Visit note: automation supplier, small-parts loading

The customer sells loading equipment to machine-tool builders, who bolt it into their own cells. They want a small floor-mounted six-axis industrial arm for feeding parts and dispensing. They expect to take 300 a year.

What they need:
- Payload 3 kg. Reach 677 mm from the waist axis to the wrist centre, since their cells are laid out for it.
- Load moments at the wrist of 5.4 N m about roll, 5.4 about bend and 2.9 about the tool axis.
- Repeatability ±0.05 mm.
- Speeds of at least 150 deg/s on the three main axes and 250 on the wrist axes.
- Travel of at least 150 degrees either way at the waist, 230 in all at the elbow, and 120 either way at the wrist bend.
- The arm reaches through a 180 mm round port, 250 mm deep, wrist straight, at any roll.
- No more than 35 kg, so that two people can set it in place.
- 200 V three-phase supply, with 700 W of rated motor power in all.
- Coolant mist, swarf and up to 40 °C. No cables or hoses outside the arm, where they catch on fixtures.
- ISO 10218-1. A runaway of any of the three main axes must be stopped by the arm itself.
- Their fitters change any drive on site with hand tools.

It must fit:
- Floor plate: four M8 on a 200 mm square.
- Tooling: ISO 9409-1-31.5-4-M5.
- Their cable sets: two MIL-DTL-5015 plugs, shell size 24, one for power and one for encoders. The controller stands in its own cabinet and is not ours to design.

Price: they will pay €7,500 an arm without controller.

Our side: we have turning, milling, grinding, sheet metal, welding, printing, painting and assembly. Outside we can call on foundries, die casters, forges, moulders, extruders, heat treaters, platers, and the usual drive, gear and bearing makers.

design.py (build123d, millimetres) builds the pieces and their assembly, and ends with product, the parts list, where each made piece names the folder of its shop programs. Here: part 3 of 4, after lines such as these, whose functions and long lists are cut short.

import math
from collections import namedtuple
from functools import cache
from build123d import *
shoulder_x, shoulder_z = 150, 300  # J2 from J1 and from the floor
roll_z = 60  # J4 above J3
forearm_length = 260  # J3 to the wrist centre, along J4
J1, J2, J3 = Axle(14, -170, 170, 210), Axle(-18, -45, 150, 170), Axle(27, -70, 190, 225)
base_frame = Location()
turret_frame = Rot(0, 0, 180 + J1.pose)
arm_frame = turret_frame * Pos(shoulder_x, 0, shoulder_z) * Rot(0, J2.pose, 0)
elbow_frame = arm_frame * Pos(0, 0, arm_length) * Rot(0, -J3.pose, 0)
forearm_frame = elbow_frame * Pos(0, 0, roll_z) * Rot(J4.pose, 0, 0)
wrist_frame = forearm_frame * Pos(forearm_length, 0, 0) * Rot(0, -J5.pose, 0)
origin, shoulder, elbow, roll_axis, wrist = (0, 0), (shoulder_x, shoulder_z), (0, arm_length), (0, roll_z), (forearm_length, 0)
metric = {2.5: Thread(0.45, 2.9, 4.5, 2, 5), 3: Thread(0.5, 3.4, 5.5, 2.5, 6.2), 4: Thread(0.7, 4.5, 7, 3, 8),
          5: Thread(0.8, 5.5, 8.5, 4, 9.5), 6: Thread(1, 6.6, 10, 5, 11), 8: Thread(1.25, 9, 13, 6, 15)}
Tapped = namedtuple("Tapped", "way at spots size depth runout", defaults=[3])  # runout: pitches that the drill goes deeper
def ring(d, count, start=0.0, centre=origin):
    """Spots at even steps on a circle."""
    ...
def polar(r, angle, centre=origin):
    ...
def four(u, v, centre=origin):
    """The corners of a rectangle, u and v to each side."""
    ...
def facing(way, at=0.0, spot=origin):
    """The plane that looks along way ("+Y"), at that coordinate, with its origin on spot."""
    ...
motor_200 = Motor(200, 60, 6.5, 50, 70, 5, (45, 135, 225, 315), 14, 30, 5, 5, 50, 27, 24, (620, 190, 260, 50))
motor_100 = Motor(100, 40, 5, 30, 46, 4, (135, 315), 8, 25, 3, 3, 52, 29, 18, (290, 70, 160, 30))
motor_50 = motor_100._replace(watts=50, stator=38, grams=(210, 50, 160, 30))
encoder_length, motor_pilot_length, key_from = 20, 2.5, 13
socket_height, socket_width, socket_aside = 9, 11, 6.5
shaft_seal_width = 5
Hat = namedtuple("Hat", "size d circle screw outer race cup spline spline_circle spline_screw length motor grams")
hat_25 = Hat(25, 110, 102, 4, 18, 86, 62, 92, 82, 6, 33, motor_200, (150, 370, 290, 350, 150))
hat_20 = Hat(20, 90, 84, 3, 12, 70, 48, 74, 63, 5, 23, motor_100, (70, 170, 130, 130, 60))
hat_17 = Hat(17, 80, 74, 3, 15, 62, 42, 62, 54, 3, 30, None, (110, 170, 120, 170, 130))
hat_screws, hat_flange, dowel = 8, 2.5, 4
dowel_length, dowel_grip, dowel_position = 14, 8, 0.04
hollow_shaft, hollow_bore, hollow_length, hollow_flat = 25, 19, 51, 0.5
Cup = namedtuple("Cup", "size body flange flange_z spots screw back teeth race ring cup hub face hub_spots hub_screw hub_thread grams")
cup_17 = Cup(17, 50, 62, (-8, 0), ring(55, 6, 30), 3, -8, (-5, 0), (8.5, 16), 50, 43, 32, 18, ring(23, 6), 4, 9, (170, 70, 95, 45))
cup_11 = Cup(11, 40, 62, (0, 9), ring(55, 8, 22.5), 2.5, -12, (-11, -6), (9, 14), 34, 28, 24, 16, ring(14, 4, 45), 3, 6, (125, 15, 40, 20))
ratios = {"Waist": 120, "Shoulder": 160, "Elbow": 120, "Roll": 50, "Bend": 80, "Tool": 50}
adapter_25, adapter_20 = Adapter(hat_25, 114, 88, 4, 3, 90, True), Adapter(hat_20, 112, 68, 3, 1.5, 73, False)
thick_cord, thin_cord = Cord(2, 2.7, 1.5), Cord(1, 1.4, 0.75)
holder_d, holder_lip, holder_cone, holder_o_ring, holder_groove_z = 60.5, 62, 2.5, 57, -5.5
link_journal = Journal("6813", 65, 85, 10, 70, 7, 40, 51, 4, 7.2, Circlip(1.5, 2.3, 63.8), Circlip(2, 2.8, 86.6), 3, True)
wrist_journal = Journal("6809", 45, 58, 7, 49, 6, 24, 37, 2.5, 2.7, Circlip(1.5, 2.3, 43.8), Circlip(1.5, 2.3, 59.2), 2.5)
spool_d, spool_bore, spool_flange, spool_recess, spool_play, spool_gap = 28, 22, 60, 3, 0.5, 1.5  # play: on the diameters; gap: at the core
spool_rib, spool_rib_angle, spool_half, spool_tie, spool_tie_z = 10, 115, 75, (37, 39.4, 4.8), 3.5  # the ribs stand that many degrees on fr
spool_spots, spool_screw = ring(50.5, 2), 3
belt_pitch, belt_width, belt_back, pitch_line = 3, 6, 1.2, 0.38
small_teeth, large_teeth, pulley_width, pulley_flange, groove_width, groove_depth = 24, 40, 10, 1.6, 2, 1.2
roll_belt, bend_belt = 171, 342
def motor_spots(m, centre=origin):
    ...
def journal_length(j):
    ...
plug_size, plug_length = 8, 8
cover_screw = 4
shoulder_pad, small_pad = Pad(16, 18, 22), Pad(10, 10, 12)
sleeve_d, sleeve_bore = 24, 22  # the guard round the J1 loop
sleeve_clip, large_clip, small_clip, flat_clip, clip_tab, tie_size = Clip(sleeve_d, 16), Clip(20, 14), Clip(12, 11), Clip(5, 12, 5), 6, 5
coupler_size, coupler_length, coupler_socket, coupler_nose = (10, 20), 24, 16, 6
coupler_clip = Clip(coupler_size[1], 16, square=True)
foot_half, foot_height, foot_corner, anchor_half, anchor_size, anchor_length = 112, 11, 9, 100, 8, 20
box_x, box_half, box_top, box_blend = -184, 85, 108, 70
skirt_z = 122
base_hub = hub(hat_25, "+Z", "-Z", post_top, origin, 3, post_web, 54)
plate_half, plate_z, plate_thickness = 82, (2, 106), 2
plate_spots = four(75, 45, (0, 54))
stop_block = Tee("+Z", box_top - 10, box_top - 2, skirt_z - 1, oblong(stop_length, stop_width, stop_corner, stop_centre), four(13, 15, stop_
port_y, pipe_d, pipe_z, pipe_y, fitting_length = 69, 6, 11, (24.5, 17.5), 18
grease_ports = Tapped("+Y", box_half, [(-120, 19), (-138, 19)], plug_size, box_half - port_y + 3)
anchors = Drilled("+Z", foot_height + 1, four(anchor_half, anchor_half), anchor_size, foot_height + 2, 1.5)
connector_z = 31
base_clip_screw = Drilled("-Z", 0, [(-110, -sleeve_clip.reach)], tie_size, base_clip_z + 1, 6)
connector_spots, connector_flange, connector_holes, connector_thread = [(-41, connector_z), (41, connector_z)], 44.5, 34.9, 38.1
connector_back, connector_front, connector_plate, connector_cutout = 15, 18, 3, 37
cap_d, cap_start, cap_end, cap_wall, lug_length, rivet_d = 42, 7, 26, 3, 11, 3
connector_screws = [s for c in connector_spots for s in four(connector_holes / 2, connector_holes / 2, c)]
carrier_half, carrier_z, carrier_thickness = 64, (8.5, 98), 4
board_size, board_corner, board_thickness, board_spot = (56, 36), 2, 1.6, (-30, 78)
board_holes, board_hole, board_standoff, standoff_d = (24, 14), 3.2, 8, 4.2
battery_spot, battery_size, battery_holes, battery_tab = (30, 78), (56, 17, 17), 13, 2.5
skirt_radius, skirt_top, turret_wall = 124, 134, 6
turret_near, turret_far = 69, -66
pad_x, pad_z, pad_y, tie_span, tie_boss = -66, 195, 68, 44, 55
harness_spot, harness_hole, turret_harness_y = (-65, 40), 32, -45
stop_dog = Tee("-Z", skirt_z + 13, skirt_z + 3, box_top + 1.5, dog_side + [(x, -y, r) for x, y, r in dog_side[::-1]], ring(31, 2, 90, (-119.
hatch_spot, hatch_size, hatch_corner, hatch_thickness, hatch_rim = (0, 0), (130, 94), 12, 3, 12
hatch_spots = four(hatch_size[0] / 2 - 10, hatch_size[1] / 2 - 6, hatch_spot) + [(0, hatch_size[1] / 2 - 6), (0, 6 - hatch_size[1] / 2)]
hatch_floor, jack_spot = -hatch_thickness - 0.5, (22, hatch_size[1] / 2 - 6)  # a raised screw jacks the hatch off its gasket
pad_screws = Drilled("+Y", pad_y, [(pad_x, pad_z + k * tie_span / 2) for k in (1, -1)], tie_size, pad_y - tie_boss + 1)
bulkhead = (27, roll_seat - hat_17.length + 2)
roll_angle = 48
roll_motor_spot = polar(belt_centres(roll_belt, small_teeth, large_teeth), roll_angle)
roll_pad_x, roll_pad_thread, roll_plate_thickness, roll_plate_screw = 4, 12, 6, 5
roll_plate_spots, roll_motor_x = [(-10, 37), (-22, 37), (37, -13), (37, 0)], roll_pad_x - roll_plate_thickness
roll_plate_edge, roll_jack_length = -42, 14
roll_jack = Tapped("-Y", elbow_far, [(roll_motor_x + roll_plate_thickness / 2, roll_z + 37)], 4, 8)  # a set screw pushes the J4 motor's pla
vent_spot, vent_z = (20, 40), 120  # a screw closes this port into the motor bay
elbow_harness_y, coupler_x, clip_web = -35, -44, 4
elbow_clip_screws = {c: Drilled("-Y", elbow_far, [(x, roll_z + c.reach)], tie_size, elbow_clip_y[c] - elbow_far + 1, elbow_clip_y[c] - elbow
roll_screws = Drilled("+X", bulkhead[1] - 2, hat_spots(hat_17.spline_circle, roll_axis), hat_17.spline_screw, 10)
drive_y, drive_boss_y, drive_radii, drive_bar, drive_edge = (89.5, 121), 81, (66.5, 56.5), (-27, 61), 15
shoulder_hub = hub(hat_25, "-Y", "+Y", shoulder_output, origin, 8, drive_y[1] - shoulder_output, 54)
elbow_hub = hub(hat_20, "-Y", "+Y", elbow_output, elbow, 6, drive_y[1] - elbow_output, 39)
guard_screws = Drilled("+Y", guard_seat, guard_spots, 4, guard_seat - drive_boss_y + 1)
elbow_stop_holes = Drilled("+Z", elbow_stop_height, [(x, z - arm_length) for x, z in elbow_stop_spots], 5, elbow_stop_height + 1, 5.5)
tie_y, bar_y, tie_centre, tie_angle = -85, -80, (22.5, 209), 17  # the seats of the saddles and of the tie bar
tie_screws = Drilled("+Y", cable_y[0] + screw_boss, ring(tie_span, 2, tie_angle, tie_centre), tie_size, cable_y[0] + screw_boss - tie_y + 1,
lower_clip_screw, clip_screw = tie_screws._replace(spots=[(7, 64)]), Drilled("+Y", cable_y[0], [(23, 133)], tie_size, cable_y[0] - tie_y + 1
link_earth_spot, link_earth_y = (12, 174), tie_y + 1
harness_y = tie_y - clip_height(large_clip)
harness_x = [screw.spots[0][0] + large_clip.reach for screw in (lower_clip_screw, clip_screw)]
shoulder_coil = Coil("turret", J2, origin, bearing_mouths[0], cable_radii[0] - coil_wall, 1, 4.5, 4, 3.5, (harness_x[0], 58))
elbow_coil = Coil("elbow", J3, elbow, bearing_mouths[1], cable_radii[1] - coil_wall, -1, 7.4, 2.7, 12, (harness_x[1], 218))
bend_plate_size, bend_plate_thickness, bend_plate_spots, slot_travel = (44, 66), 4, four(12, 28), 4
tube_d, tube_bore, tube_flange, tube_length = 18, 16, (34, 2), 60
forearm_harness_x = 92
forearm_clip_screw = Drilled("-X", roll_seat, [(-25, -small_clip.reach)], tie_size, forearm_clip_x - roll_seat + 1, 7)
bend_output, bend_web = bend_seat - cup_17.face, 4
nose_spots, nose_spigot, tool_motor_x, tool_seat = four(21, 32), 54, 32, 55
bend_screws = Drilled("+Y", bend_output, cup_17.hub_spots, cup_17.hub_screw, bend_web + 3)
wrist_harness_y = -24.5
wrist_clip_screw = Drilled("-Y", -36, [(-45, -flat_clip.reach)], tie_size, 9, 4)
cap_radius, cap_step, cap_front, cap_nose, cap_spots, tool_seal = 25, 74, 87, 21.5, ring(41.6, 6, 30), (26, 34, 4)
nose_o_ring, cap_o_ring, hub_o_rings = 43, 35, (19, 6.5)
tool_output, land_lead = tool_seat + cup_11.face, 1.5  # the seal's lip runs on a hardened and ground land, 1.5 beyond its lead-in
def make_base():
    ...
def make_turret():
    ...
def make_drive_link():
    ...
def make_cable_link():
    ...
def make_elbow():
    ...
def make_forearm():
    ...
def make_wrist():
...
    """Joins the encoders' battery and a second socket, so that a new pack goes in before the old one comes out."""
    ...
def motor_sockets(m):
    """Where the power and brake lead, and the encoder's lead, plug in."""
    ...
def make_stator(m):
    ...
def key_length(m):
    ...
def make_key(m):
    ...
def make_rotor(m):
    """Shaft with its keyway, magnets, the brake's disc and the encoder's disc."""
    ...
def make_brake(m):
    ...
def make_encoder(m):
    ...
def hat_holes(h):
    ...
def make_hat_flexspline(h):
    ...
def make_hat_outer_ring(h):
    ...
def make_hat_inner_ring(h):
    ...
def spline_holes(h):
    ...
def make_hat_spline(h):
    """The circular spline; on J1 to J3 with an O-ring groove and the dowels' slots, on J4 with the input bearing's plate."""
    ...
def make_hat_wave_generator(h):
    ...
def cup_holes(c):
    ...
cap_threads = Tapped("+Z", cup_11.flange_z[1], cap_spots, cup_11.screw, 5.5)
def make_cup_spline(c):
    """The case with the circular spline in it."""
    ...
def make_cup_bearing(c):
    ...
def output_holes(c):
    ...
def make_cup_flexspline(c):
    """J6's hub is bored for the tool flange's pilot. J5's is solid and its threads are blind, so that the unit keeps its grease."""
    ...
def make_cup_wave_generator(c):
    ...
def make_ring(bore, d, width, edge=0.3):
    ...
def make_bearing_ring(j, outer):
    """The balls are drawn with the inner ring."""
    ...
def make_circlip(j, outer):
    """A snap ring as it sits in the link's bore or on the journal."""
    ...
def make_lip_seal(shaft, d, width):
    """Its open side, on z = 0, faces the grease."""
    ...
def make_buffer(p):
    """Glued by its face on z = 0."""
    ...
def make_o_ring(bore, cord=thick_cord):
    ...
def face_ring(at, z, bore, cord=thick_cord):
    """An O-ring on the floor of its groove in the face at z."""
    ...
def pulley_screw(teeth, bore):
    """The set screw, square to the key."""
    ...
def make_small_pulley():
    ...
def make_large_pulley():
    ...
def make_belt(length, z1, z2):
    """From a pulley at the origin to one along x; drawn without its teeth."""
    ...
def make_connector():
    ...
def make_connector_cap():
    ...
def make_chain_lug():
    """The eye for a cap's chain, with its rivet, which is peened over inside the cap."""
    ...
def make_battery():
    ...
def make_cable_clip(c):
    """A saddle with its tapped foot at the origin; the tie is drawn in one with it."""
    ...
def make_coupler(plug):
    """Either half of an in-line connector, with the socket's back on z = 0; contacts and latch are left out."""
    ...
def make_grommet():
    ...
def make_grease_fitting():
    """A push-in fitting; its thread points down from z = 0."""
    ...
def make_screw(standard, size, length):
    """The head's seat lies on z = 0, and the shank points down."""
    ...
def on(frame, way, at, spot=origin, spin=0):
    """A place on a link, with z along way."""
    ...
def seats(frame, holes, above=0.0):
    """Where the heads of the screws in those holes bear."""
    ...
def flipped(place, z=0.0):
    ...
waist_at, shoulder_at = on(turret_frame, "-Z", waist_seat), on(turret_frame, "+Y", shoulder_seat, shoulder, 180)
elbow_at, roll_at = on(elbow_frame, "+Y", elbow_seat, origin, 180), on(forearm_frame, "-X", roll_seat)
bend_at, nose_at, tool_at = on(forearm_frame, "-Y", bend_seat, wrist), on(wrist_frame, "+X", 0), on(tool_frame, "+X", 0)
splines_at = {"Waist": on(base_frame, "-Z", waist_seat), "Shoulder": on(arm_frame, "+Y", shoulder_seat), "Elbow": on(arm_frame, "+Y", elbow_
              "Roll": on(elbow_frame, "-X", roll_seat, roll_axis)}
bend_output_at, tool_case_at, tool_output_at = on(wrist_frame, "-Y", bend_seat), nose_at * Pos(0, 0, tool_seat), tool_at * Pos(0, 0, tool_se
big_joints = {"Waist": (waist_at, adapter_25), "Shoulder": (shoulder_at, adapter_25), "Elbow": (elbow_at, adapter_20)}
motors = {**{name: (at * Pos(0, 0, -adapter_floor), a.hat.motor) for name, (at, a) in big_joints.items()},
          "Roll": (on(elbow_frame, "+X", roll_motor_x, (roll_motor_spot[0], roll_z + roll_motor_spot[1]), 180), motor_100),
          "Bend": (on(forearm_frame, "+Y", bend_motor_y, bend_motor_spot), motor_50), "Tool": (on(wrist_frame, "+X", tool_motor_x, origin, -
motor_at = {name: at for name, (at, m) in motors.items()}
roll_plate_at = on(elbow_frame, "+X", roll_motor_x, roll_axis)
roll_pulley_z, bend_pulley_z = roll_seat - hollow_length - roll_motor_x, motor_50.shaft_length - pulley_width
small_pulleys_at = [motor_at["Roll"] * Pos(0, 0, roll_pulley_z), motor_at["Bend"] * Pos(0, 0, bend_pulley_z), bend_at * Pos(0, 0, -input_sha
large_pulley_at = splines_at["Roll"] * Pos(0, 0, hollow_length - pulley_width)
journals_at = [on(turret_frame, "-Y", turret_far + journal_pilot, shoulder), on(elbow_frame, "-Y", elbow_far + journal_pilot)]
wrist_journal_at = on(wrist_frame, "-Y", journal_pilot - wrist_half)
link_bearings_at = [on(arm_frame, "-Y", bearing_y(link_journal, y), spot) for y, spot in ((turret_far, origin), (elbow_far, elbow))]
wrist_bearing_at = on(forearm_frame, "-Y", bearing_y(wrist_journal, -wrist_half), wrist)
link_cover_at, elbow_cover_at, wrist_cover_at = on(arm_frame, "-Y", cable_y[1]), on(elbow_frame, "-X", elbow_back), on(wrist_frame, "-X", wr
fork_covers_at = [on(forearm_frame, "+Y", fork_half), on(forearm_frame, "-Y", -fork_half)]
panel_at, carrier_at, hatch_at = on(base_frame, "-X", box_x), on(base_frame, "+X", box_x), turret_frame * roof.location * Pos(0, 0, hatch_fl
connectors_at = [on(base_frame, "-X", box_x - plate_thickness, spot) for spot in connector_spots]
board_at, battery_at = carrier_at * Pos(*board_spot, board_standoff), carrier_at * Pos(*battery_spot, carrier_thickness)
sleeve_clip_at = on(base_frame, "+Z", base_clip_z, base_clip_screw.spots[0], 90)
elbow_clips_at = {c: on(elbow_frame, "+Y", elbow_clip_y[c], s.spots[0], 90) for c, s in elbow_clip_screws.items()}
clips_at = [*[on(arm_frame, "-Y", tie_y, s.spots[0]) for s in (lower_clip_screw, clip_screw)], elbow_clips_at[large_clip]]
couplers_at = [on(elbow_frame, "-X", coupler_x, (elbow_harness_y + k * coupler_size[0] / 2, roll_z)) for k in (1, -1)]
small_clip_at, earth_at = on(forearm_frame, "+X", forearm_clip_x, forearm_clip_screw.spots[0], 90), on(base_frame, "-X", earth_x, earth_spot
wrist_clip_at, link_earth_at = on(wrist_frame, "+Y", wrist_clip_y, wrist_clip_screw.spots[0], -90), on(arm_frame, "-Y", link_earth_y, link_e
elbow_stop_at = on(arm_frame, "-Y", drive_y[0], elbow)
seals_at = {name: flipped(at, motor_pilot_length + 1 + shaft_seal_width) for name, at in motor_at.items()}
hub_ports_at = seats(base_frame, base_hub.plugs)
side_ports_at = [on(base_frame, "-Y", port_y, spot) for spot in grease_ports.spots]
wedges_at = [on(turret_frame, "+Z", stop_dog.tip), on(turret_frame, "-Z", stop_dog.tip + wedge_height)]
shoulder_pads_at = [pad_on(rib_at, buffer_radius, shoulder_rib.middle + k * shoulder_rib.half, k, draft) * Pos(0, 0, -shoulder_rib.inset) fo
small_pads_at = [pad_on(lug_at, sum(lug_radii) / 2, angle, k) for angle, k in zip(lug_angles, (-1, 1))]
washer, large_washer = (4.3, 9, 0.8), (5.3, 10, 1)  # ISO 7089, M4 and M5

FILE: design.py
roll_washers_at = [flipped(roll_plate_at * Pos(*spot)) for spot in roll_plate_spots]
bend_washers_at = [motor_at["Bend"] * Pos(*spot, bend_plate_thickness) for spot in bend_plate_spots]


def motor_screws(name):
    at, m = motors[name]
    return [flipped(at * Pos(*spot), -m.flange) for spot in motor_spots(m)]


def shaft_screw(name):
    at, m = motors[name]
    return [at * Pos(0, 0, m.shaft_length + 2.5)]


def set_screw(at, teeth, bore, flat, length):
    return [on(at, "+Y", bore / 2 - 0.01 - flat + length, pulley_screw(teeth, bore).spots[0])]


Screws = namedtuple("Screws", "body standard size length places finish", defaults=["ISO4762", 0, 0, (), "blackened steel"])
cap, button, sunk, grub = "ISO4762", "ISO7380", "ISO10642", "ISO4026"
bright, plated, yellow, black = "stainless steel", "zinc steel", "#e9c400 paint", "#23262d paint"
# Blackened and plated cap screws are class 12.9. Screws are set with medium thread locker, grease plugs with thread sealant, and covers on liquid gasket.
screws = {
    "Anchor bolt": Screws("base", cap, anchor_size, anchor_length, [Pos(*s, anchor_length) for s in anchors.spots], bright),  # standing in their holes; driven home, they enter the bed by 9.5
    "Stop block screw": Screws("base", sunk, stop_block.screw, 20, [on(base_frame, "+Z", stop_block.foot, s) for s in stop_block.spots]),

    "Connector plate screw": Screws("base", button, cover_screw, 10, [panel_at * Pos(*s, plate_thickness) for s in plate_spots], bright),
    "Connector screw": Screws("base", button, 3, 8, [panel_at * Pos(*s, plate_thickness + connector_plate) for s in connector_screws], bright),
    "Board screw": Screws("base", button, 3, 6, [board_at * Pos(*s, board_thickness) for s in four(*board_holes)]),
    "Battery screw": Screws("base", button, 3, 6, [carrier_at * Pos(*s, carrier_thickness + battery_tab) for s in battery_spots]),
    "Earth screw": Screws("base", cap, 4, 10, [earth_at * Pos(0, 0, 2 * washer[2])], bright),
    "Base clip screw": Screws("base", cap, tie_size, 18, seats(base_frame, base_clip_screw)),
    "Waist output screw": Screws("base", cap, 6, 20, seats(base_frame, base_hub.screws)),
    "Waist grease plug": Screws("base", grub, plug_size, plug_length, seats(base_frame, grease_ports, -1)),
    "Waist stop screw": Screws("turret", sunk, stop_dog.screw, 22, [on(turret_frame, "-Z", stop_dog.foot, s) for s in stop_dog.spots]),
    "Waist reducer screw": Screws("turret", cap, 4, 30, seats(waist_at, hat_holes(hat_25))),
    "Waist motor screw": Screws("turret", cap, 5, 12, motor_screws("Waist")),
    "Waist shaft screw": Screws("waist rotor", cap, 5, 12, shaft_screw("Waist")),
    "Shoulder reducer screw": Screws("turret", cap, 4, 30, seats(shoulder_at, hat_holes(hat_25))),
    "Shoulder motor screw": Screws("turret", cap, 5, 12, motor_screws("Shoulder")),
    "Shoulder shaft screw": Screws("shoulder rotor", cap, 5, 12, shaft_screw("Shoulder")),
    "Shoulder journal screw": Screws("turret", cap, 4, 25, seats(journals_at[0], journal_holes(link_journal))),
    "Shoulder spool screw": Screws("turret", sunk, spool_screw, 8, [journals_at[0] * Pos(*s, journal_length(link_journal)) for s in spool_spots]),
    "Turret bar screw": Screws("turret", cap, tie_size, 18, seats(turret_frame, pad_screws), bright),
    "Hatch screw": Screws("turret", sunk, 3, 10, [hatch_at * Pos(*s, hatch_thickness) for s in hatch_spots], bright),
    "Hatch jack screw": Screws("turret", cap, 4, 6, [hatch_at * Pos(*jack_spot, 6)], bright),
    "Shoulder output screw": Screws("lower arm", cap, 6, 20, seats(arm_frame, shoulder_hub.screws), bright),
    "Shoulder grease plug": Screws("lower arm", grub, plug_size, plug_length, seats(arm_frame, shoulder_hub.plugs, -0.5), yellow),
    "Guard ring screw": Screws("lower arm", cap, 4, 40, seats(arm_frame, guard_screws), bright),
    "Elbow output screw": Screws("lower arm", cap, 5, 14, seats(arm_frame, elbow_hub.screws), bright),
    "Elbow grease plug": Screws("lower arm", grub, plug_size, plug_length, seats(arm_frame, elbow_hub.plugs, -0.5), yellow),
    "Elbow stop screw": Screws("lower arm", cap, elbow_stop_holes.size, 16, seats(elbow_stop_at, elbow_stop_holes), plated),
    "Link earth screw": Screws("lower arm", cap, 4, 10, [link_earth_at * Pos(0, 0, 2 * washer[2])], bright),
    "Link bar screw": Screws("lower arm", cap, tie_size, 20, seats(arm_frame, tie_screws), bright),
    "Lower clip screw": Screws("lower arm", cap, tie_size, 25, seats(arm_frame, lower_clip_screw), bright),
    "Clip screw": Screws("lower arm", cap, tie_size, 20, seats(arm_frame, clip_screw), bright),
    "Link cover screw": Screws("lower arm", cap, cover_screw, 12, seats(link_cover_at, cover_screws(link_cover)), bright),
    "Elbow reducer screw": Screws("elbow", cap, 3, 22, seats(elbow_at, hat_holes(hat_20))),
    "Elbow motor screw": Screws("elbow", cap, 4, 10, motor_screws("Elbow")),
    "Elbow shaft screw": Screws("elbow rotor", cap, 3, 8, shaft_screw("Elbow")),
    "Elbow journal screw": Screws("elbow", cap, 4, 25, seats(journals_at[1], journal_holes(link_journal))),
    "Elbow spool screw": Screws("elbow", sunk, spool_screw, 8, [journals_at[1] * Pos(*s, journal_length(link_journal)) for s in spool_spots]),
    "Roll spline screw": Screws("elbow", cap, 3, 16, [on(elbow_frame, "-X", bulkhead[0], s) for s in roll_screws.spots]),
    "Roll motor screw": Screws("elbow", cap, 4, 12, motor_screws("Roll")),
    "Roll plate screw": Screws("elbow", cap, roll_plate_screw, 16, [at * Pos(0, 0, large_washer[2]) for at in roll_washers_at]),
    "Roll jack screw": Screws("elbow", grub, roll_jack.size, roll_jack_length, [on(elbow_frame, "-Y", roll_plate_edge - roll_jack_length, roll_jack.spots[0])]),
    "Elbow cover screw": Screws("elbow", cap, cover_screw, 35, seats(elbow_cover_at, cover_screws(elbow_cover)), bright),
    "Elbow clip screw": Screws("elbow", cap, tie_size, 10, [at for s in elbow_clip_screws.values() for at in seats(elbow_frame, s)], bright),
    "Vent screw": Screws("elbow", cap, 5, 6, [on(elbow_frame, "+Z", vent_z, vent_spot)], bright),
    "Roll motor set screw": Screws("roll rotor", grub, 3, 5, set_screw(small_pulleys_at[0], small_teeth, motor_50.shaft, 0, 5)),
    "Roll input set screw": Screws("roll input", grub, 3, 5, set_screw(large_pulley_at, large_teeth, hollow_shaft, hollow_flat, 5)),
    "Roll output screw": Screws("forearm", cap, 3, 22, seats(roll_at, hat_holes(hat_17))),
    "Forearm clip screw": Screws("forearm", cap, tie_size, 20, seats(forearm_frame, forearm_clip_screw)),
    "Bend reducer screw": Screws("forearm", button, 3, 14, [flipped(bend_at * Pos(*s), cup_17.flange_z[0]) for s in cup_17.spots]),
    "Bend motor screw": Screws("forearm", cap, 4, 10, motor_screws("Bend")),
    "Bend plate screw": Screws("forearm", cap, 4, 12, [at * Pos(0, 0, washer[2]) for at in bend_washers_at]),
    "Fork cover screw": Screws("forearm", cap, cover_screw, 16, [s for at in fork_covers_at for s in seats(at, cover_screws(fork_cover))], bright),
    "Bend motor set screw": Screws("bend rotor", grub, 3, 5, set_screw(small_pulleys_at[1], small_teeth, motor_50.shaft, 0, 5)),
    "Bend input set screw": Screws("bend input", grub, 3, 5, set_screw(small_pulleys_at[2], small_teeth, motor_50.shaft, 0, 5)),
    "Bend output screw": Screws("wrist", button, 4, 12, [on(wrist_frame, "-Y", bend_output - bend_web, s) for s in bend_screws.spots]),
    "Wrist journal screw": Screws("wrist", cap, wrist_journal.screw, 20, seats(wrist_journal_at, journal_holes(wrist_journal))),
    "Wrist clip screw": Screws("wrist", cap, tie_size, 10, seats(wrist_frame, wrist_clip_screw), bright),
    "Nose screw": Screws("wrist", cap, 4, 12, seats(nose_at, nose_screws), bright),
    "Tool motor screw": Screws("wrist", cap, 4, 12, motor_screws("Tool")),
    "Nose collar screw": Screws("wrist", cap, cup_11.screw, 16, seats(tool_case_at, cup_holes(cup_11)), yellow),
    "Nose cap screw": Screws("wrist", cap, 2.5, 16, seats(nose_at, cap_screws)),
    "Wrist cover screw": Screws("wrist", cap, cover_screw, 12, seats(wrist_cover_at, cover_screws(wrist_cover)), bright),
    "Tool shaft screw": Screws("tool rotor", cap, 3, 8, shaft_screw("Tool")),
    "Tool flange screw": Screws("flange", cap, 3, 16, seats(tool_at, tool_screws)),
    "Tool grease plug": Screws("flange", grub, tool_port.size, plug_length, seats(tool_at, tool_port, 3), bright),
}


def screwed(name):
    s = screws[name]
    return [at * make_screw(s.standard, s.size, s.length) for at in s.places]


def each(name, count=None):
    return [f"{name}-{k + 1}" for k in range(count or len(screws[name].places))]


# ---------------------------------------------------------------- harness
frames = {"base": base_frame, "turret": turret_frame, "lower arm": arm_frame, "elbow": elbow_frame, "forearm": forearm_frame, "wrist": wrist_frame}
lead_d, lane_pitch, lead_bend = 4.5, 4.7, 14
loop_radius, loop_z, fold_angle, over_motor = 80, (19.5, 102), 62, 242
earth_d, turret_twist = 2.5, -19  # the bundle is twisted a little on each run in the turret, so that it stands on edge behind the J2 motor
coil_turns, ramp_radius, lift_from, lift_span = 2, 22, 25, 210  # with its joint at zero; a band bends from the journal on to its spool, and lifts off it over so many degrees
part_x = -32  # the two bands part that far from J2, to pass above and below the spool
slack_x, slack_z, connector_rear = -147, 72, box_x - plate_thickness + connector_back  # the leads arch up behind the plate, so that it comes out 70 mm for a change of battery


def spot_on(body, x, y, z, radius=lead_bend):
    return body, (frames[body] * Pos(x, y, z)).position, radius


def in_drum(body, angle, z, radius=60):
    return spot_on(body, *polar(loop_radius, angle - (180 + J1.pose) * (body == "turret")), z, radius)


# From the box round the base and back, up the turret and along its far wall, clear of the hatch, through the clock springs of J2 and J3, and through the middle of J4.
# The fold round J1 is bent to 41 mm, and rolls half as far as the turret turns; here its lower run is fast to the base and its upper run to the turret
fold_radius, eighth = (loop_z[1] - loop_z[0]) / 2, math.tan(math.pi / 8)
fold = [in_drum(body, fold_angle + math.degrees(u * fold_radius / loop_radius), loop_z[0] + v * fold_radius, 37)
        for body, u, v in (("base", eighth, 0), ("base", 1, 1 - eighth), ("turret", 1, 1 + eighth), ("turret", eighth, 2))]
loop = [spot_on("base", -loop_radius - 6, 0, connector_z, 22), *[in_drum("base", a, loop_z[0]) for a in range(225, 406, 30)], *fold,
        *[in_drum("turret", a, loop_z[1]) for a in (45, 15)], spot_on("turret", *harness_spot, loop_z[1])]
to_waist = [spot_on("base", slack_x, 0, connector_z), *loop, spot_on("turret", *harness_spot, over_motor)]
to_shoulder = to_waist + [spot_on("turret", harness_spot[0], turret_harness_y, over_motor), spot_on("turret", 30, turret_harness_y, 270, 60)]
to_journal = to_shoulder + [spot_on("turret", 90, turret_harness_y, shoulder_z, 60), spot_on("turret", shoulder_x + part_x, turret_harness_y, shoulder_z)]
up_link = [spot_on("lower arm", x, harness_y, z, 30) for x, z in (shoulder_coil.end, (harness_x[0], 82), (harness_x[1], 112), elbow_coil.end)]
to_saddle = [spot_on("elbow", x, elbow_harness_y, z) for x, z in (origin, (12, roll_z))]
to_coupler = to_saddle + [spot_on("elbow", coupler_x, elbow_harness_y, roll_z)]
to_wrist = to_coupler + [*[spot_on("elbow", x, y, roll_z) for x, y in ((coupler_x - coupler_length, elbow_harness_y), (-106, elbow_harness_y), (-106, 0))],
                         spot_on("forearm", forearm_harness_x, 0, 0), spot_on("forearm", forearm_harness_x, -56.5, 0)]
to_prong = to_wrist + [spot_on("forearm", 125, -56.5, 0)]


def lane(trunk, offset):
    """A trunk's corners for one of the leads that lie side by side in it; offset: at its start, in the frame of that body."""
    points = [p for _, p, _ in trunk]
    offset = spot_on(trunk[0][0], *offset)[1] - frames[trunk[0][0]].position
    ways = [(b - a).normalized() for a, b in zip(points, points[1:])]
    out = []
    for k, ((body, p, radius), a, b) in enumerate(zip(trunk, ways[:1] + ways, ways + ways[-1:])):
        mitre = (a + b).normalized()
        if radius > lead_bend and a.get_angle(b) > 1:
            radius -= offset.dot((b - a * b.dot(a)).normalized())
        out.append((body, p + offset - a * (offset.dot(mitre) / a.dot(mitre)), radius))
        offset -= mitre * 2 * offset.dot(mitre)
        if trunk is to_journal and len(to_waist) <= k + 1 <= len(to_shoulder):
            offset = offset.rotate(Axis((0, 0, 0), b), turret_twist)
    return out


def bends(corners):
    """Each corner bent round as an arc: its body, half its angle, and the place and way at its start, middle and end.
    A corner that has a way in place of a radius lies on the cable."""
    for (_, before, _), (body, p, radius), (_, after, _) in zip(corners, corners[1:], corners[2:]):
        a, b = (p - before).normalized(), (after - p).normalized()
        half = math.radians(a.get_angle(b) / 2)
        if isinstance(radius, Vector):
            yield body, half, [(p, (radius * radius.dot(a)).normalized())]
        elif half > 0.02:
            reach = radius * math.tan(half)
            yield body, half, [(p - a * reach, a), (p + (b - a).normalized() * radius * (1 / math.cos(half) - 1), (a + b).normalized()), (p + b * reach, b)]


def cable(d, finish, corners):
    """A cable through those corners."""
    through = [[corners[0][0], corners[0][1], (corners[1][1] - corners[0][1]).normalized()]]
    through += [[body, *stop] for body, half, arc in bends(corners) for stop in arc[::1 if half > 0.5 else 2]]
    through.append([corners[-1][0], corners[-1][1], (corners[-1][1] - corners[-2][1]).normalized()])
    return {"d": d, "finish": finish, "through": [[body, [round(v, 2) for v in p], [round(v, 3) for v in way]] for body, p, way in through]}


def eased(start, end, part):
    return start + (end - start) * math.sin(math.pi / 2 * min(max(part, 0), 1)) ** 2


def clock_spring(c, encoder, row, entry_y, across, last_row):
    """One lead, from its corner in the housing through the journal, round the spool and out to where the link holds it; row: its place in the band, from the journal's end;
    across, last_row: its lane at the link's hold.
    The power leads and the encoder leads are laced into a flat band each. The bands start half a turn apart, and each lies in the other's grooves.
    All turns share the joint's move; here the inner half is fast to the spool and the outer half to the link."""
    core, side, ramp_length = (spool_d + lead_d) / 2, 1 if encoder else -1, ramp_radius * math.pi / 2
    start, wrap = c.axle.pose - 90 * c.hand * side, 360 * coil_turns + 90 * side - c.hand * c.axle.pose
    level, ahead = c.floor - coil_width(c) / 2 - (row - 1.5 + side / 4) * c.pitch, (1.5 - row) * lane_pitch

    def radius(angle):
        return eased(core, core + c.slack + c.gap * (angle - lift_from) / 180, (angle - lift_from) / lift_span)

    def wound(run):
        back, low = polar(ramp_radius, 90 * min(run / ramp_length, 1))
        angle = math.degrees((ahead + ramp_radius - back + max(run - ramp_length, 0)) / core)
        x, z = polar(radius(angle), start + c.hand * angle, c.spot)
        return x, level + ramp_radius - low, z

    def tail(part):
        gathered = (4 * part - 1) / 3
        x = eased(radius(wrap) - side * c.gap / 2, c.end[0], part) + eased(side * c.gap / 2, across * lane_pitch, 1.5 * gathered)
        return x, eased(level, harness_y - (last_row - 1.5) * lane_pitch, gathered), c.spot[1] + (c.end[1] - c.spot[1]) * part

    def stop(body, curve, at):
        p, q = [(arm_frame * Pos(*curve(u))).position for u in (at, at + 0.001)]
        return body, p, q - p

    turns, steps = math.radians(wrap) * core - ahead - ramp_radius, round(wrap / 45)
    x, _, z = wound(0)
    return [(c.body, (arm_frame * Pos(x, entry_y, z)).position, lead_bend), *[stop(c.body, wound, ramp_length * k / 3) for k in range(3)],
            *[stop(c.body if k < steps / 2 else "lower arm", wound, ramp_length + turns * k / steps) for k in range(steps)], *[stop("lower arm", tail, k / 4) for k in range(5)]]


def make_loop_sleeve():
    start = spot_on("base", base_clip_screw.spots[0][0] - 8, 0, connector_z)
    arcs = [arc for _, _, arc in bends([start, *loop])]
    with BuildPart() as part:
        with BuildLine() as path:
            Line(start[1], arcs[0][0][0])
            for arc in arcs:
                ThreePointArc(*[p for p, _ in arc])
            for before, after in zip(arcs, arcs[1:]):
                Line(before[2][0], after[0][0])
        with BuildSketch(Plane(start[1], z_dir=(1, 0, 0))):
            Circle(sleeve_d / 2)
            Circle(sleeve_bore / 2, mode=Mode.SUBTRACT)
        sweep(path=path.wire())
    return part.part


def from_connector(encoder, across, up, shared):
    """From a connector in the base along that much of the trunk."""
    side = 1 if encoder else -1
    run, aside = lane(to_journal, (0, side * across * lane_pitch, up * lane_pitch)), (across - 1) * lane_pitch
    x, y, z, top = slack_x + up * lane_pitch, connector_spots[encoder][0] - side * aside, connector_z - up * lane_pitch, slack_z - aside
    _, lane_y, lane_z = run[0][1]
    return [spot_on("base", *p) for p in ((connector_rear, y, z), (x, y, z), (x, y, top), (x, lane_y, top), (x, lane_y, lane_z))] + run[1:len(shared)]


def into_elbow(encoder, across, up, shared):
    """From a connector in the base through both clock springs, on edge between them, and along that much of the elbow's trunk."""
    side = 1 if encoder else -1
    row, aside, along = 1.5 - side * up, side * across * lane_pitch, up * lane_pitch
    parting = spot_on("turret", shoulder_x + part_x + along, turret_harness_y + along, shoulder_z - aside)
    springs = [clock_spring(c, encoder, row, y, side * across, row) for c, y in ((shoulder_coil, turret_harness_y + along), (elbow_coil, elbow_harness_y - aside))]
    return [*from_connector(encoder, across, up, to_journal[:-1]), parting, *springs[0], *lane(up_link, (aside, side * along, 0))[1:-1], *springs[1][::-1],
            *lane(to_prong, (along, -aside, 0))[1:len(shared)]]


def motor_lead(name, body, encoder, across, up, shared, behind, *tail):
    """The corners of a lead: along its shared part of the trunk, then by its own way into the motor's socket."""
    at, m = motors[name]
    socket = motor_sockets(m)[encoder]
    end = [(body, (at * Pos(*socket[:2], k)).position, lead_bend) for k in (-m.stator - m.brake - encoder_length - behind, socket[2])]
    return (from_connector if body == "turret" else into_elbow)(encoder, across, up, shared) + list(tail) + end


def motor_leads(encoder):
    """The J3 leads go through the elbow's saddle before they turn back to their motor.
    The J6 leads lie loose for 300 mm between the saddles in forearm and wrist, with a bow in the prong, to take J5's twist."""
    k = 1 if encoder else -1
    z, lane_y, tier = k * flat_clip.spread / 2, elbow_harness_y - k * lane_pitch / 2, 1.5 * lane_pitch
    bow = [spot_on("forearm", x, y, z + rise, 30) for x, y, rise in ((150, -57.5, 0), (188, -54, 18), (226, -58.5, 0))]
    over_couplers = [spot_on("elbow", x, -32, roll_z + roll_motor_spot[1] + k * socket_aside) for x in (-52, -112)]
    leads = [motor_lead("Waist", "turret", encoder, 1.5, -0.5, to_waist, 16),
             motor_lead("Shoulder", "turret", encoder, 1.5, 0.5, to_shoulder, 10, spot_on("turret", 75, turret_harness_y, shoulder_z - 14 - k * socket_aside, 30)),
             motor_lead("Elbow", "elbow", encoder, 0.5, -1.5, to_saddle, 10 + k * lane_pitch / 2, spot_on("elbow", -46.5, lane_y, roll_z - tier)),
             motor_lead("Roll", "elbow", encoder, 0.5, 1.5, to_saddle, 9, spot_on("elbow", -32, lane_y, roll_z + tier), *over_couplers)]
    into_wrist = [*bow, spot_on("forearm", forearm_length, -58.5, z), spot_on("wrist", 0, wrist_harness_y, z), spot_on("wrist", -68, wrist_harness_y, z)]
    for name, body, up, behind, tail in (("Bend", "forearm", 0.5, 9.5, []), ("Tool", "wrist", -0.5, 13, into_wrist)):
        corners, ahead = motor_lead(name, body, encoder, 0.5, up, to_wrist, behind, *tail), len(into_elbow(encoder, 0.5, up, to_coupler))
        leads += [corners[:ahead], corners[ahead:]]
    return [cable(lead_d, "grey rubber" if encoder else "orange rubber", corners) for corners in leads]


def link_earth_wire():
    """The cable link carries no motor and turns on bearings, so it has an earth wire of its own. It crosses J2 on the edge of the power band."""
    (x, z), y = link_earth_spot, link_earth_y - earth_d / 2
    over_band = [spot_on("turret", shoulder_x + u, v, shoulder_z + w, 10) for u, v, w in ((-35, -52, 8), (-3, -45, 25), (16, -43, 16))]
    spring = clock_spring(shoulder_coil, False, 3 + (lead_d + earth_d) / 2 / shoulder_coil.pitch, turret_far + 5, -1.25, 2.75)
    to_screw = [spot_on("lower arm", *p, 10) for p in ((31, harness_y, 145), (x, y, z - 14), (x, y, z - 4.2))]
    return cable(earth_d, "green rubber", from_connector(False, 1.25, -1.25, to_journal[:-1]) + over_band + spring + lane(up_link, (-1.25 * lane_pitch, 0, 0))[1:-1] + to_screw)


def grease_pipe(side, hub, y):
    """From a port in the box, through the post's window, up to a port under the J1 reducer."""
    start, end = (side * Pos(0, 0, 4)).position, (hub * Pos(0, 0, 4)).position
    corners = [start, (start.X, y, start.Z), (-70, y, pipe_z), (-38, y, pipe_z), (end.X, end.Y, pipe_z), end]
    return cable(pipe_d, "white plastic", [spot_on("base", *p, 3 * pipe_d + 0.5) for p in corners])


def base_wire(d, finish, *points):
    return cable(d, finish, [spot_on("base", *p, 3.4 * d) for p in points])


def poles(pins):
    """The red and the black wire of a socket on the board, and where they meet it."""
    return [(colour, board_spot[0] + x, board_spot[1] + y) for colour, (x, y) in zip(("red rubber", "black rubber"), pins)]


if __name__ == "__main__":
    at_200, at_100, at_50 = [[motor_at[n] for n in names] for names in (("Waist", "Shoulder"), ("Elbow", "Roll"), ("Bend", "Tool"))]

    large_adapter, journal, cover, pulley, bar = make_large_adapter(), make_link_journal(), make_fork_cover(), make_small_pulley(), make_tie_bar()
    pin, plain_washer = turned([(0, 0), (dowel / 2, 0, -0.4), (dowel / 2, dowel_length, -0.4), (0, dowel_length)]), make_ring(*washer, 0.1)
    assembly = Compound(children=[
        base_frame * make_base(),  # Base-1
        base_frame * make_stop_block(),  # Stop block-1
        *[at * make_stop_pad() for at in wedges_at],  # Stop pad
        *[at * make_buffer(shoulder_pad) for at in shoulder_pads_at],  # Shoulder stop pad
        *[at * make_buffer(small_pad) for at in small_pads_at],  # Small stop pad
        *[at * make_grease_fitting() for at in hub_ports_at + side_ports_at],  # Grease fitting
        base_frame * make_loop_sleeve(),  # Loop sleeve-1
        sleeve_clip_at * make_cable_clip(sleeve_clip),  # Sleeve clip-1
        panel_at * make_connector_plate(),  # Connector plate-1
        carrier_at * make_board_carrier(),  # Board carrier-1
        connectors_at[0] * make_connector(),  # Power connector-1
        connectors_at[1] * make_connector(),  # Encoder connector-1
        *[at * make_connector_cap() for at in connectors_at],  # Connector cap
        *[at * make_chain_lug() for at in connectors_at],  # Chain lug
        *[carrier_at * Pos(*s) * make_ring(3, standoff_d, board_standoff, 0.1) for s in board_spots],  # Board standoff
        board_at * make_battery_board(),  # Battery board-1
        battery_at * make_battery(),  # Battery-1
        *[at * plain_washer for at in (earth_at, link_earth_at)],  # Earth terminal
        *[at * Pos(0, 0, washer[2]) * plain_washer for at in (earth_at, link_earth_at)],  # Earth lock washer
        turret_frame * make_turret(),  # Turret-1
        turret_frame * make_stop_dog(),  # Stop dog-1
        hatch_at * make_hatch(),  # Hatch-1
        on(turret_frame, "+Z", skirt_z, harness_spot) * make_grommet(),  # Grommet-1
        on(turret_frame, "-Y", tie_boss, (pad_x, pad_z), 90) * bar,  # Tie bar-1
        on(arm_frame, "-Y", bar_y, tie_centre, tie_angle) * bar,  # Tie bar-2
        waist_at * large_adapter,  # Large adapter-1
        shoulder_at * large_adapter,  # Large adapter-2
        *[at * make_seal_holder() for at in (waist_at, shoulder_at)],  # Seal holder
        *[at * Pos(0, 0, sum(holder_groove[1:]) / 2) * make_o_ring(holder_o_ring) for at in (waist_at, shoulder_at)],  # Seal holder O-ring
        *[at * make_key(motor_200) for at in at_200],  # Large key
        *[at * make_key(motor_50) for at in at_100 + at_50],  # Small key
        *[at * make_stator(motor_200) for at in at_200],  # Motor 200 W stator
        *[at * make_rotor(motor_200) for at in at_200],  # Motor 200 W rotor
        *[at * make_brake(motor_200) for at in at_200],  # Motor 200 W brake
        *[at * make_encoder(motor_200) for at in at_200],  # Motor 200 W encoder
        *[seals_at[n] * make_lip_seal(motor_200.shaft, motor_200.seal, shaft_seal_width) for n in ("Waist", "Shoulder")],  # Large shaft seal
        *[face_ring(at, 0, adapter_25.o_ring) for at in (waist_at, shoulder_at)],  # Large adapter O-ring
        *[face_ring(splines_at[n], hat_25.length, hat_25.cup + 3) for n in ("Waist", "Shoulder")],  # Large output O-ring
        *[splines_at[n] * Pos(*s, a.hat.length + dowel_grip - dowel_length) * pin for n, (_, a) in big_joints.items() for s in ring(a.hat.spline_circle, 2)],  # Dowel
        waist_at * make_hat_flexspline(hat_25),  # Waist flexspline-1
        waist_at * make_hat_outer_ring(hat_25),  # Waist bearing outer ring-1
        splines_at["Waist"] * make_hat_inner_ring(hat_25),  # Waist bearing inner ring-1
        splines_at["Waist"] * make_hat_spline(hat_25),  # Waist circular spline-1
        waist_at * make_hat_wave_generator(hat_25),  # Waist wave generator-1
        shoulder_at * make_hat_flexspline(hat_25),  # Shoulder flexspline-1
        shoulder_at * make_hat_outer_ring(hat_25),  # Shoulder bearing outer ring-1
        splines_at["Shoulder"] * make_hat_inner_ring(hat_25),  # Shoulder bearing inner ring-1
        splines_at["Shoulder"] * make_hat_spline(hat_25),  # Shoulder circular spline-1
        shoulder_at * make_hat_wave_generator(hat_25),  # Shoulder wave generator-1
        arm_frame * make_drive_link(),  # Drive link-1
        on(arm_frame, "-Y", drive_boss_y) * make_guard_ring(),  # Guard ring-1
        elbow_stop_at * make_elbow_stop(),  # Elbow stop-1
        arm_frame * make_cable_link(),  # Cable link-1
        link_cover_at * make_link_cover(),  # Link cover-1
        *[at * make_cable_clip(large_clip) for at in clips_at],  # Cable clip
        *[at * make_cable_clip(small_clip) for at in (small_clip_at, elbow_clips_at[small_clip])],  # Small cable clip
        elbow_clips_at[coupler_clip] * make_cable_clip(coupler_clip),  # Square cable clip-1

        couplers_at[0] * make_coupler(False),  # Wrist power socket-1
        couplers_at[0] * make_coupler(True),  # Wrist power plug-1
        couplers_at[1] * make_coupler(False),  # Wrist encoder socket-1
        couplers_at[1] * make_coupler(True),  # Wrist encoder plug-1
        wrist_clip_at * make_cable_clip(flat_clip),  # Flat cable clip-1
        *[at * journal for at in journals_at],  # Link journal
        journals_at[0] * make_shoulder_spool(),  # Shoulder spool-1
        journals_at[1] * make_elbow_spool(),  # Elbow spool-1
        *[at * Pos(0, 0, spool_tie_z) * make_ring(*spool_tie, 0.1) for at in journals_at],  # Spool tie
        *[at * make_bearing_ring(link_journal, False) for at in link_bearings_at],  # Link bearing inner ring
        *[at * make_bearing_ring(link_journal, True) for at in link_bearings_at],  # Link bearing outer ring
        *[at * Pos(0, 0, link_journal.width) * make_circlip(link_journal, False) for at in link_bearings_at],  # Link journal circlip
        *[at * Pos(0, 0, link_journal.width) * make_circlip(link_journal, True) for at in link_bearings_at],  # Link bore circlip
        elbow_frame * make_elbow(),  # Elbow housing-1
        elbow_cover_at * make_elbow_cover(),  # Elbow cover-1
        elbow_at * make_elbow_adapter(),  # Elbow adapter-1
        *[at * make_stator(motor_100) for at in at_100],  # Motor 100 W stator
        *[at * make_rotor(motor_100) for at in at_100],  # Motor 100 W rotor
        *[at * make_brake(motor_100) for at in at_100],  # Motor 100 W brake
        *[at * make_encoder(motor_100) for at in at_100],  # Motor 100 W encoder
        *[seals_at[n] * make_lip_seal(motor_50.shaft, motor_50.seal, shaft_seal_width) for n in ("Elbow", "Tool")],  # Small shaft seal
        face_ring(elbow_at, 0, adapter_20.o_ring),  # Elbow adapter O-ring-1
        face_ring(splines_at["Elbow"], hat_20.length, hat_20.cup + 3),  # Elbow output O-ring-1
        elbow_at * make_hat_flexspline(hat_20),  # Elbow flexspline-1
        elbow_at * make_hat_outer_ring(hat_20),  # Elbow bearing outer ring-1
        splines_at["Elbow"] * make_hat_inner_ring(hat_20),  # Elbow bearing inner ring-1
        splines_at["Elbow"] * make_hat_spline(hat_20),  # Elbow circular spline-1
        elbow_at * make_hat_wave_generator(hat_20),  # Elbow wave generator-1
        *[at * make_stator(motor_50) for at in at_50],  # Motor 50 W stator
        *[at * make_rotor(motor_50) for at in at_50],  # Motor 50 W rotor
        *[at * make_brake(motor_50) for at in at_50],  # Motor 50 W brake
        *[at * make_encoder(motor_50) for at in at_50],  # Motor 50 W encoder
        roll_plate_at * make_roll_motor_plate(),  # Roll motor plate-1
        *[at * make_ring(*large_washer, 0.1) for at in roll_washers_at],  # Large washer
        *[at * plain_washer for at in bend_washers_at],  # Washer
        *[at * pulley for at in small_pulleys_at],  # Small pulley
        large_pulley_at * make_large_pulley(),  # Large pulley-1
        roll_plate_at * Pos(0, 0, roll_pulley_z + pulley_width / 2) * Rot(0, 0, roll_angle) * make_belt(roll_belt, large_teeth, small_teeth),  # Roll belt-1
        roll_at * make_hat_flexspline(hat_17),  # Roll flexspline-1
        roll_at * make_hat_outer_ring(hat_17),  # Roll bearing outer ring-1
        splines_at["Roll"] * make_hat_inner_ring(hat_17),  # Roll bearing inner ring-1
        splines_at["Roll"] * make_hat_spline(hat_17),  # Roll circular spline-1
        splines_at["Roll"] * make_hat_wave_generator(hat_17),  # Roll wave generator-1
        roll_at * Pos(0, 0, -tube_flange[1]) * make_cable_liner(),  # Cable liner-1
        forearm_frame * make_forearm(),  # Forearm-1
        *[at * cover for at in fork_covers_at],  # Fork cover
        motor_at["Bend"] * make_bend_motor_plate(),  # Bend motor plate-1
        motor_at["Bend"] * Pos(0, 0, bend_pulley_z + pulley_width / 2) * make_belt(bend_belt, small_teeth, small_teeth),  # Bend belt-1
        bend_at * make_cup_spline(cup_17),  # Bend circular spline-1
        bend_at * make_cup_bearing(cup_17),  # Bend bearing outer ring-1
        bend_output_at * make_cup_flexspline(cup_17),  # Bend flexspline-1
        bend_at * make_cup_wave_generator(cup_17),  # Bend wave generator-1
        wrist_frame * make_wrist(),  # Wrist body-1
        wrist_cover_at * make_wrist_cover(),  # Wrist cover-1
        wrist_journal_at * make_wrist_journal(),  # Wrist journal-1
        wrist_bearing_at * make_bearing_ring(wrist_journal, False),  # Wrist bearing inner ring-1
        wrist_bearing_at * make_bearing_ring(wrist_journal, True),  # Wrist bearing outer ring-1
        wrist_bearing_at * Pos(0, 0, wrist_journal.width) * make_circlip(wrist_journal, False),  # Wrist journal circlip-1
        wrist_bearing_at * Pos(0, 0, wrist_journal.width) * make_circlip(wrist_journal, True),  # Wrist bore circlip-1
        nose_at * make_nose(),  # Nose housing-1
        face_ring(nose_at, tool_seat, nose_o_ring),  # Nose O-ring-1
        face_ring(nose_at, cap_seat, cap_o_ring, thin_cord),  # Nose cap O-ring-1
        face_ring(tool_at, tool_output, hub_o_rings[0], thin_cord),  # Tool hub O-ring-1
        face_ring(tool_at, tool_output, hub_o_rings[1], thin_cord),  # Tool pilot O-ring-1
        nose_at * make_nose_cap(),  # Nose cap-1
        nose_at * Pos(0, 0, cap_seal - tool_seal[2]) * make_lip_seal(*tool_seal),  # Tool seal-1
        tool_case_at * make_cup_spline(cup_11),  # Tool circular spline-1
        tool_case_at * make_cup_bearing(cup_11),  # Tool bearing outer ring-1
        tool_output_at * make_cup_flexspline(cup_11),  # Tool flexspline-1
        motor_at["Tool"] * Pos(0, 0, tool_seat - tool_motor_x) * make_cup_wave_generator(cup_11),  # Tool wave generator-1
        tool_at * make_tool_flange(),  # Tool flange-1
        *screwed("Anchor bolt"),  # Anchor bolt
        *screwed("Stop block screw"),  # Stop block screw
        *screwed("Connector plate screw"),  # Connector plate screw
        *screwed("Connector screw"),  # Connector screw
        *screwed("Board screw"),  # Board screw
        *screwed("Battery screw"),  # Battery screw
        *screwed("Earth screw"),  # Earth screw
        *screwed("Base clip screw"),  # Base clip screw
        *screwed("Lower clip screw"),  # Lower clip screw
        *screwed("Elbow clip screw"),  # Elbow clip screw
        *screwed("Forearm clip screw"),  # Forearm clip screw
        *screwed("Waist output screw"),  # Waist output screw
        *screwed("Waist grease plug"),  # Waist grease plug
        *screwed("Waist stop screw"),  # Waist stop screw
        *screwed("Waist reducer screw"),  # Waist reducer screw
        *screwed("Waist motor screw"),  # Waist motor screw
        *screwed("Waist shaft screw"),  # Waist shaft screw
        *screwed("Shoulder reducer screw"),  # Shoulder reducer screw
        *screwed("Shoulder motor screw"),  # Shoulder motor screw
        *screwed("Shoulder shaft screw"),  # Shoulder shaft screw
        *screwed("Shoulder journal screw"),  # Shoulder journal screw
        *screwed("Shoulder spool screw"),  # Shoulder spool screw
        *screwed("Turret bar screw"),  # Turret bar screw
        *screwed("Hatch screw"),  # Hatch screw
        *screwed("Hatch jack screw"),  # Hatch jack screw
        *screwed("Shoulder output screw"),  # Shoulder output screw
        *screwed("Shoulder grease plug"),  # Shoulder grease plug
        *screwed("Guard ring screw"),  # Guard ring screw
        *screwed("Elbow output screw"),  # Elbow output screw
        *screwed("Elbow grease plug"),  # Elbow grease plug
        *screwed("Elbow stop screw"),  # Elbow stop screw
        *screwed("Link earth screw"),  # Link earth screw
        *screwed("Link bar screw"),  # Link bar screw
        *screwed("Clip screw"),  # Clip screw
        *screwed("Link cover screw"),  # Link cover screw
        *screwed("Elbow reducer screw"),  # Elbow reducer screw
        *screwed("Elbow motor screw"),  # Elbow motor screw
        *screwed("Elbow shaft screw"),  # Elbow shaft screw
        *screwed("Elbow journal screw"),  # Elbow journal screw
        *screwed("Elbow spool screw"),  # Elbow spool screw
        *screwed("Roll spline screw"),  # Roll spline screw
        *screwed("Roll motor screw"),  # Roll motor screw
        *screwed("Roll plate screw"),  # Roll plate screw
        *screwed("Roll jack screw"),  # Roll jack screw
        *screwed("Elbow cover screw"),  # Elbow cover screw
        *screwed("Vent screw"),  # Vent screw
        *screwed("Roll motor set screw"),  # Roll motor set screw
        *screwed("Roll input set screw"),  # Roll input set screw
        *screwed("Roll output screw"),  # Roll output screw
        *screwed("Bend reducer screw"),  # Bend reducer screw
        *screwed("Bend motor screw"),  # Bend motor screw
        *screwed("Bend plate screw"),  # Bend plate screw
        *screwed("Fork cover screw"),  # Fork cover screw
        *screwed("Bend motor set screw"),  # Bend motor set screw
        *screwed("Bend input set screw"),  # Bend input set screw
        *screwed("Bend output screw"),  # Bend output screw
        *screwed("Wrist journal screw"),  # Wrist journal screw
        *screwed("Wrist clip screw"),  # Wrist clip screw
        *screwed("Nose screw"),  # Nose screw
        *screwed("Nose collar screw"),  # Nose collar screw
        *screwed("Tool motor screw"),  # Tool motor screw
        *screwed("Nose cap screw"),  # Nose cap screw
        *screwed("Wrist cover screw"),  # Wrist cover screw
        *screwed("Tool shaft screw"),  # Tool shaft screw
        *screwed("Tool flange screw"),  # Tool flange screw
        *screwed("Tool grease plug"),  # Tool grease plug
    ])

    def made(name, material, finish):
        return {name: {"folder": name.lower().replace(" ", "_"), "material": material, "finish": finish}}

    def bought(name, what, material="steel", finish="steel", grams=None, **more):
        return {name: {"bought": what, "material": material, "finish": finish, **({"grams": grams} if grams else {}), **more}}

    def threads(holes):
        ends = [(facing(holes.way, holes.at, s), holes.depth) for s in holes.spots]
        return [{"male": False, "d": holes.size, "pitch": metric[holes.size].pitch, "from": p.origin, "to": p.origin - p.z_dir * depth} for p, depth in ends]

    def motor_pieces(m):
        what = f"AC servo motor {m.watts} W 200 V, {m.watts / 314:.2f} N m at 3000 rpm, with 24 V holding brake, and absolute encoder with hold-up capacitor"
        name, end = f"Motor {m.watts} W", Tapped("+Z", m.shaft_length, [origin], m.end_screw, 2.4 * m.end_screw)
        return (bought(f"{name} stator", what, "aluminium", "black paint", m.grams[0]) | bought(f"{name} rotor", what, grams=m.grams[1], threads=threads(end))
                | bought(f"{name} brake", what, finish="dark grey paint", grams=m.grams[2]) | bought(f"{name} encoder", what, "PBT-GF30", "red plastic", m.grams[3]))

    hat_parts = ("flexspline", "bearing outer ring", "bearing inner ring", "circular spline", "wave generator")
    cup_parts = ("circular spline", "bearing outer ring", "flexspline", "wave generator")
    units = {"Waist": hat_25, "Shoulder": hat_25, "Elbow": hat_20, "Roll": hat_17, "Bend": cup_17, "Tool": cup_11}

    def reducer_pieces(name):
        u, out = units[name], {}
        form = {"Roll": "hollow-shaft hat", "Bend": "flat cup", "Tool": "cup"}.get(name, "hat")
        coupling = " and Oldham coupling" * (form in ("hat", "cup"))
        order = "faces made to order" if isinstance(u, Hat) else "stock gear set housed to order"
        tapped = {"flexspline": output_holes(u)} if isinstance(u, Cup) else {"circular spline": spline_holes(u)}
        if u is cup_11:
            tapped["circular spline"] = cap_threads
        for part, grams in zip(cup_parts if isinstance(u, Cup) else hat_parts, u.grams):
            out |= bought(f"{name} {part}", f"strain wave reducer, {form} type, size {u.size}, ratio {ratios[name]}, with crossed roller bearing{coupling}, {order}", grams=grams,
                          **({"threads": threads(tapped[part])} if part in tapped else {}))
        return out

    def bearing_pieces(name, j, grams):
        what = f"ball bearing {j.bearing}-2RS, {j.seat} x {j.outer} x {j.width}"
        return (bought(f"{name} bearing inner ring", what, grams=grams) | bought(f"{name} bearing outer ring", what, grams=grams)
                | bought(f"{name} journal circlip", f"snap ring without eyes for a {j.seat} shaft (WR {j.seat}), section {j.clip.thickness} x {j.clip.band}", "spring steel", "blackened steel", flexible=True)
                | bought(f"{name} bore circlip", f"snap ring without eyes for a {j.outer} bore (BR {j.outer}), section {j.bore_clip.thickness} x {j.bore_clip.band}", "spring steel", "blackened steel", flexible=True))

    def rubber(name, what):
        return bought(name, what, "rubber NBR", "black rubber")

    def pulley_piece(name, teeth, bore, fixing):
        return bought(name, f"timing pulley S3M, {teeth} teeth, for a {belt_width} mm belt, one flange, bore {bore} with {fixing}", "aluminium", "anodised aluminium",
                      threads=threads(pulley_screw(teeth, bore)))

    cast, bar_alloy, steel = "aluminium A356", "aluminium 6061-T6", "steel C45"
    shell_thread = {"d": connector_thread, "pitch": 25.4 / 18, "from": [0, 0, cap_start], "to": [0, 0, connector_front]}
    pieces = {}
    for group in (
        made("Base", cast, black),
        *[made(n, cast, yellow) for n in ("Turret", "Drive link", "Cable link", "Link cover", "Elbow housing", "Elbow cover", "Forearm", "Fork cover", "Wrist body", "Wrist cover")],
        *[made(n, bar_alloy, yellow) for n in ("Guard ring", "Elbow adapter", "Nose housing", "Nose cap")],
        *[made(n, bar_alloy, "anodised aluminium") for n in ("Large adapter", "Seal holder")],
        *[made(n, steel, "blackened steel") for n in ("Link journal", "Wrist journal", "Tool flange")], made("Elbow stop", steel, "zinc steel"),
        *[made(n, "alloy steel 42CrMo4", "blackened steel") for n in ("Stop block", "Stop dog")],  # quenched and tempered as sold: it yields at 750 MPa, and 25 kN puts 500 on a fin
        made("Stop pad", "rubber", "black rubber"),
        *[made(n, "mild steel S235", "zinc steel") for n in ("Board carrier", "Tie bar", "Bend motor plate")], made("Roll motor plate", bar_alloy, "aluminium"),
        made("Connector plate", "stainless steel 304", "stainless steel"), made("Hatch", "aluminium 5052-H32", yellow),
        made("Cable liner", "acetal (POM)", "white plastic"), made("Battery board", "FR4", "green"),
        *[made(n, "PA12", "white plastic") for n in ("Shoulder spool", "Elbow spool")],
        *[motor_pieces(m) for m in (motor_200, motor_100, motor_50)], *[reducer_pieces(n) for n in units],
        bearing_pieces("Link", link_journal, 64), bearing_pieces("Wrist", wrist_journal, 20),
        rubber("Large shaft seal", "radial shaft seal 14 x 24 x 5"), rubber("Small shaft seal", "radial shaft seal 8 x 18 x 5"), rubber("Tool seal", "radial shaft seal 26 x 34 x 4"),
        *[rubber(n, f"ORING {bore}x{thick_cord.d}") for n, bore in (("Large adapter O-ring", adapter_25.o_ring), ("Large output O-ring", hat_25.cup + 3), ("Seal holder O-ring", holder_o_ring),
                                                                 ("Elbow adapter O-ring", adapter_20.o_ring), ("Elbow output O-ring", hat_20.cup + 3), ("Nose O-ring", nose_o_ring))],
        *[rubber(n, f"ORING {bore}x{thin_cord.d}") for n, bore in zip(("Nose cap O-ring", "Tool hub O-ring", "Tool pilot O-ring"), (cap_o_ring, *hub_o_rings))],
        pulley_piece("Small pulley", small_teeth, motor_50.shaft, "keyway and set screw"), pulley_piece("Large pulley", large_teeth, hollow_shaft, "set screw"),
        *[bought(n, f"parallel key DIN 6885 A {m.key} x {m.key} x {key_length(m)}") for n, m in (("Large key", motor_200), ("Small key", motor_50))],
        bought("Roll belt", f"timing belt S3M-{roll_belt}, 6 wide", "rubber CR", "black rubber"), bought("Bend belt", f"timing belt S3M-{bend_belt}, 6 wide", "rubber CR", "black rubber"),
        bought("Power connector", "box receptacle MS3102A24-28P, 24 contacts, 250 V 13 A", "aluminium", "aluminium", 70, threads=[{"male": True, **shell_thread}]),
        bought("Encoder connector", "box receptacle MS3102A24-28PW, 24 contacts, keyed apart from the power connector", "aluminium", "aluminium", 70, threads=[{"male": True, **shell_thread}]),
        *[bought(f"Wrist {kind} {half}", f"latching in-line connector, 3 mm pitch, {ways} crimp contacts, 600 V 5 A", "PA6", "black plastic", 4)
          for kind, ways in (("power", 12), ("encoder", 10)) for half in ("socket", "plug")],
        bought("Connector cap", "screw cap for shell size 24, with chain lug", "aluminium", "black paint", 25, threads=[{"male": False, **shell_thread}]),
        bought("Chain lug", "screw cap for shell size 24, with chain lug", "stainless steel 304", "stainless steel", 1),
        bought("Battery", "lithium primary battery pack 3.6 V 2.4 Ah (ER14505) in its holder, with lead and plug", "PP", "blue plastic", 28),
        bought("Earth terminal", "ring terminal M4", "copper", "tin"), bought("Earth lock washer", "serrated lock washer M4"),
        *[bought(n, f"tapped cable saddle with a tie round {c.bore + c.spread} mm", "aluminium", "aluminium", threads=threads(Tapped("+Z", clip_tab, [origin], tie_size, clip_tab)))
          for n, c in (("Sleeve clip", sleeve_clip), ("Cable clip", large_clip), ("Small cable clip", small_clip), ("Flat cable clip", flat_clip), ("Square cable clip", coupler_clip))],
        bought("Spool tie", f"cable tie {spool_tie[2]} x 160", "PA6", "black plastic", flexible=True),
        bought("Loop sleeve", f"spiral cable guard, {sleeve_bore} bore", "PA6", "black plastic", flexible=True),
        bought("Grease fitting", f"push-in fitting M{plug_size} for {pipe_d} mm tube", "brass", "nickel",
               threads=[{"male": True, "d": plug_size, "pitch": metric[plug_size].pitch, "from": [0, 0, 0], "to": [0, 0, -6]}]),
        rubber("Grommet", f"cable grommet for a {harness_hole} mm hole, {skirt_top - skirt_z} thick"),
        *[bought(n, "buffer of polyurethane rubber 95 Shore A, {} x {} x {}".format(*p), "rubber PU", "#e0b400 rubber") for n, p in (("Shoulder stop pad", shoulder_pad), ("Small stop pad", small_pad))],
        # The standoffs are self-clinching, drawn without their heads
        {"Board standoff": {"bought": f"STANDOFF M3x{board_standoff}"}, "Dowel": {"bought": f"ISO2338 {dowel}x{dowel_length}"},
         "Washer": {"bought": "ISO7089 M4"}, "Large washer": {"bought": "ISO7089 M5"}},
        {n: {"bought": f"{s.standard} M{s.size}x{s.length}", "finish": s.finish} for n, s in screws.items()},
    ):
        pieces |= group
    pieces["Anchor bolt"]["hosted"] = True
    pieces["Tool circular spline"]["finish"] = yellow  # on the rim of its case

    motor_copy = {"Waist": 1, "Shoulder": 2, "Elbow": 1, "Roll": 2, "Bend": 1, "Tool": 2}
    keys = dict(zip(motors, each("Large key", 2) + each("Small key", 4)))
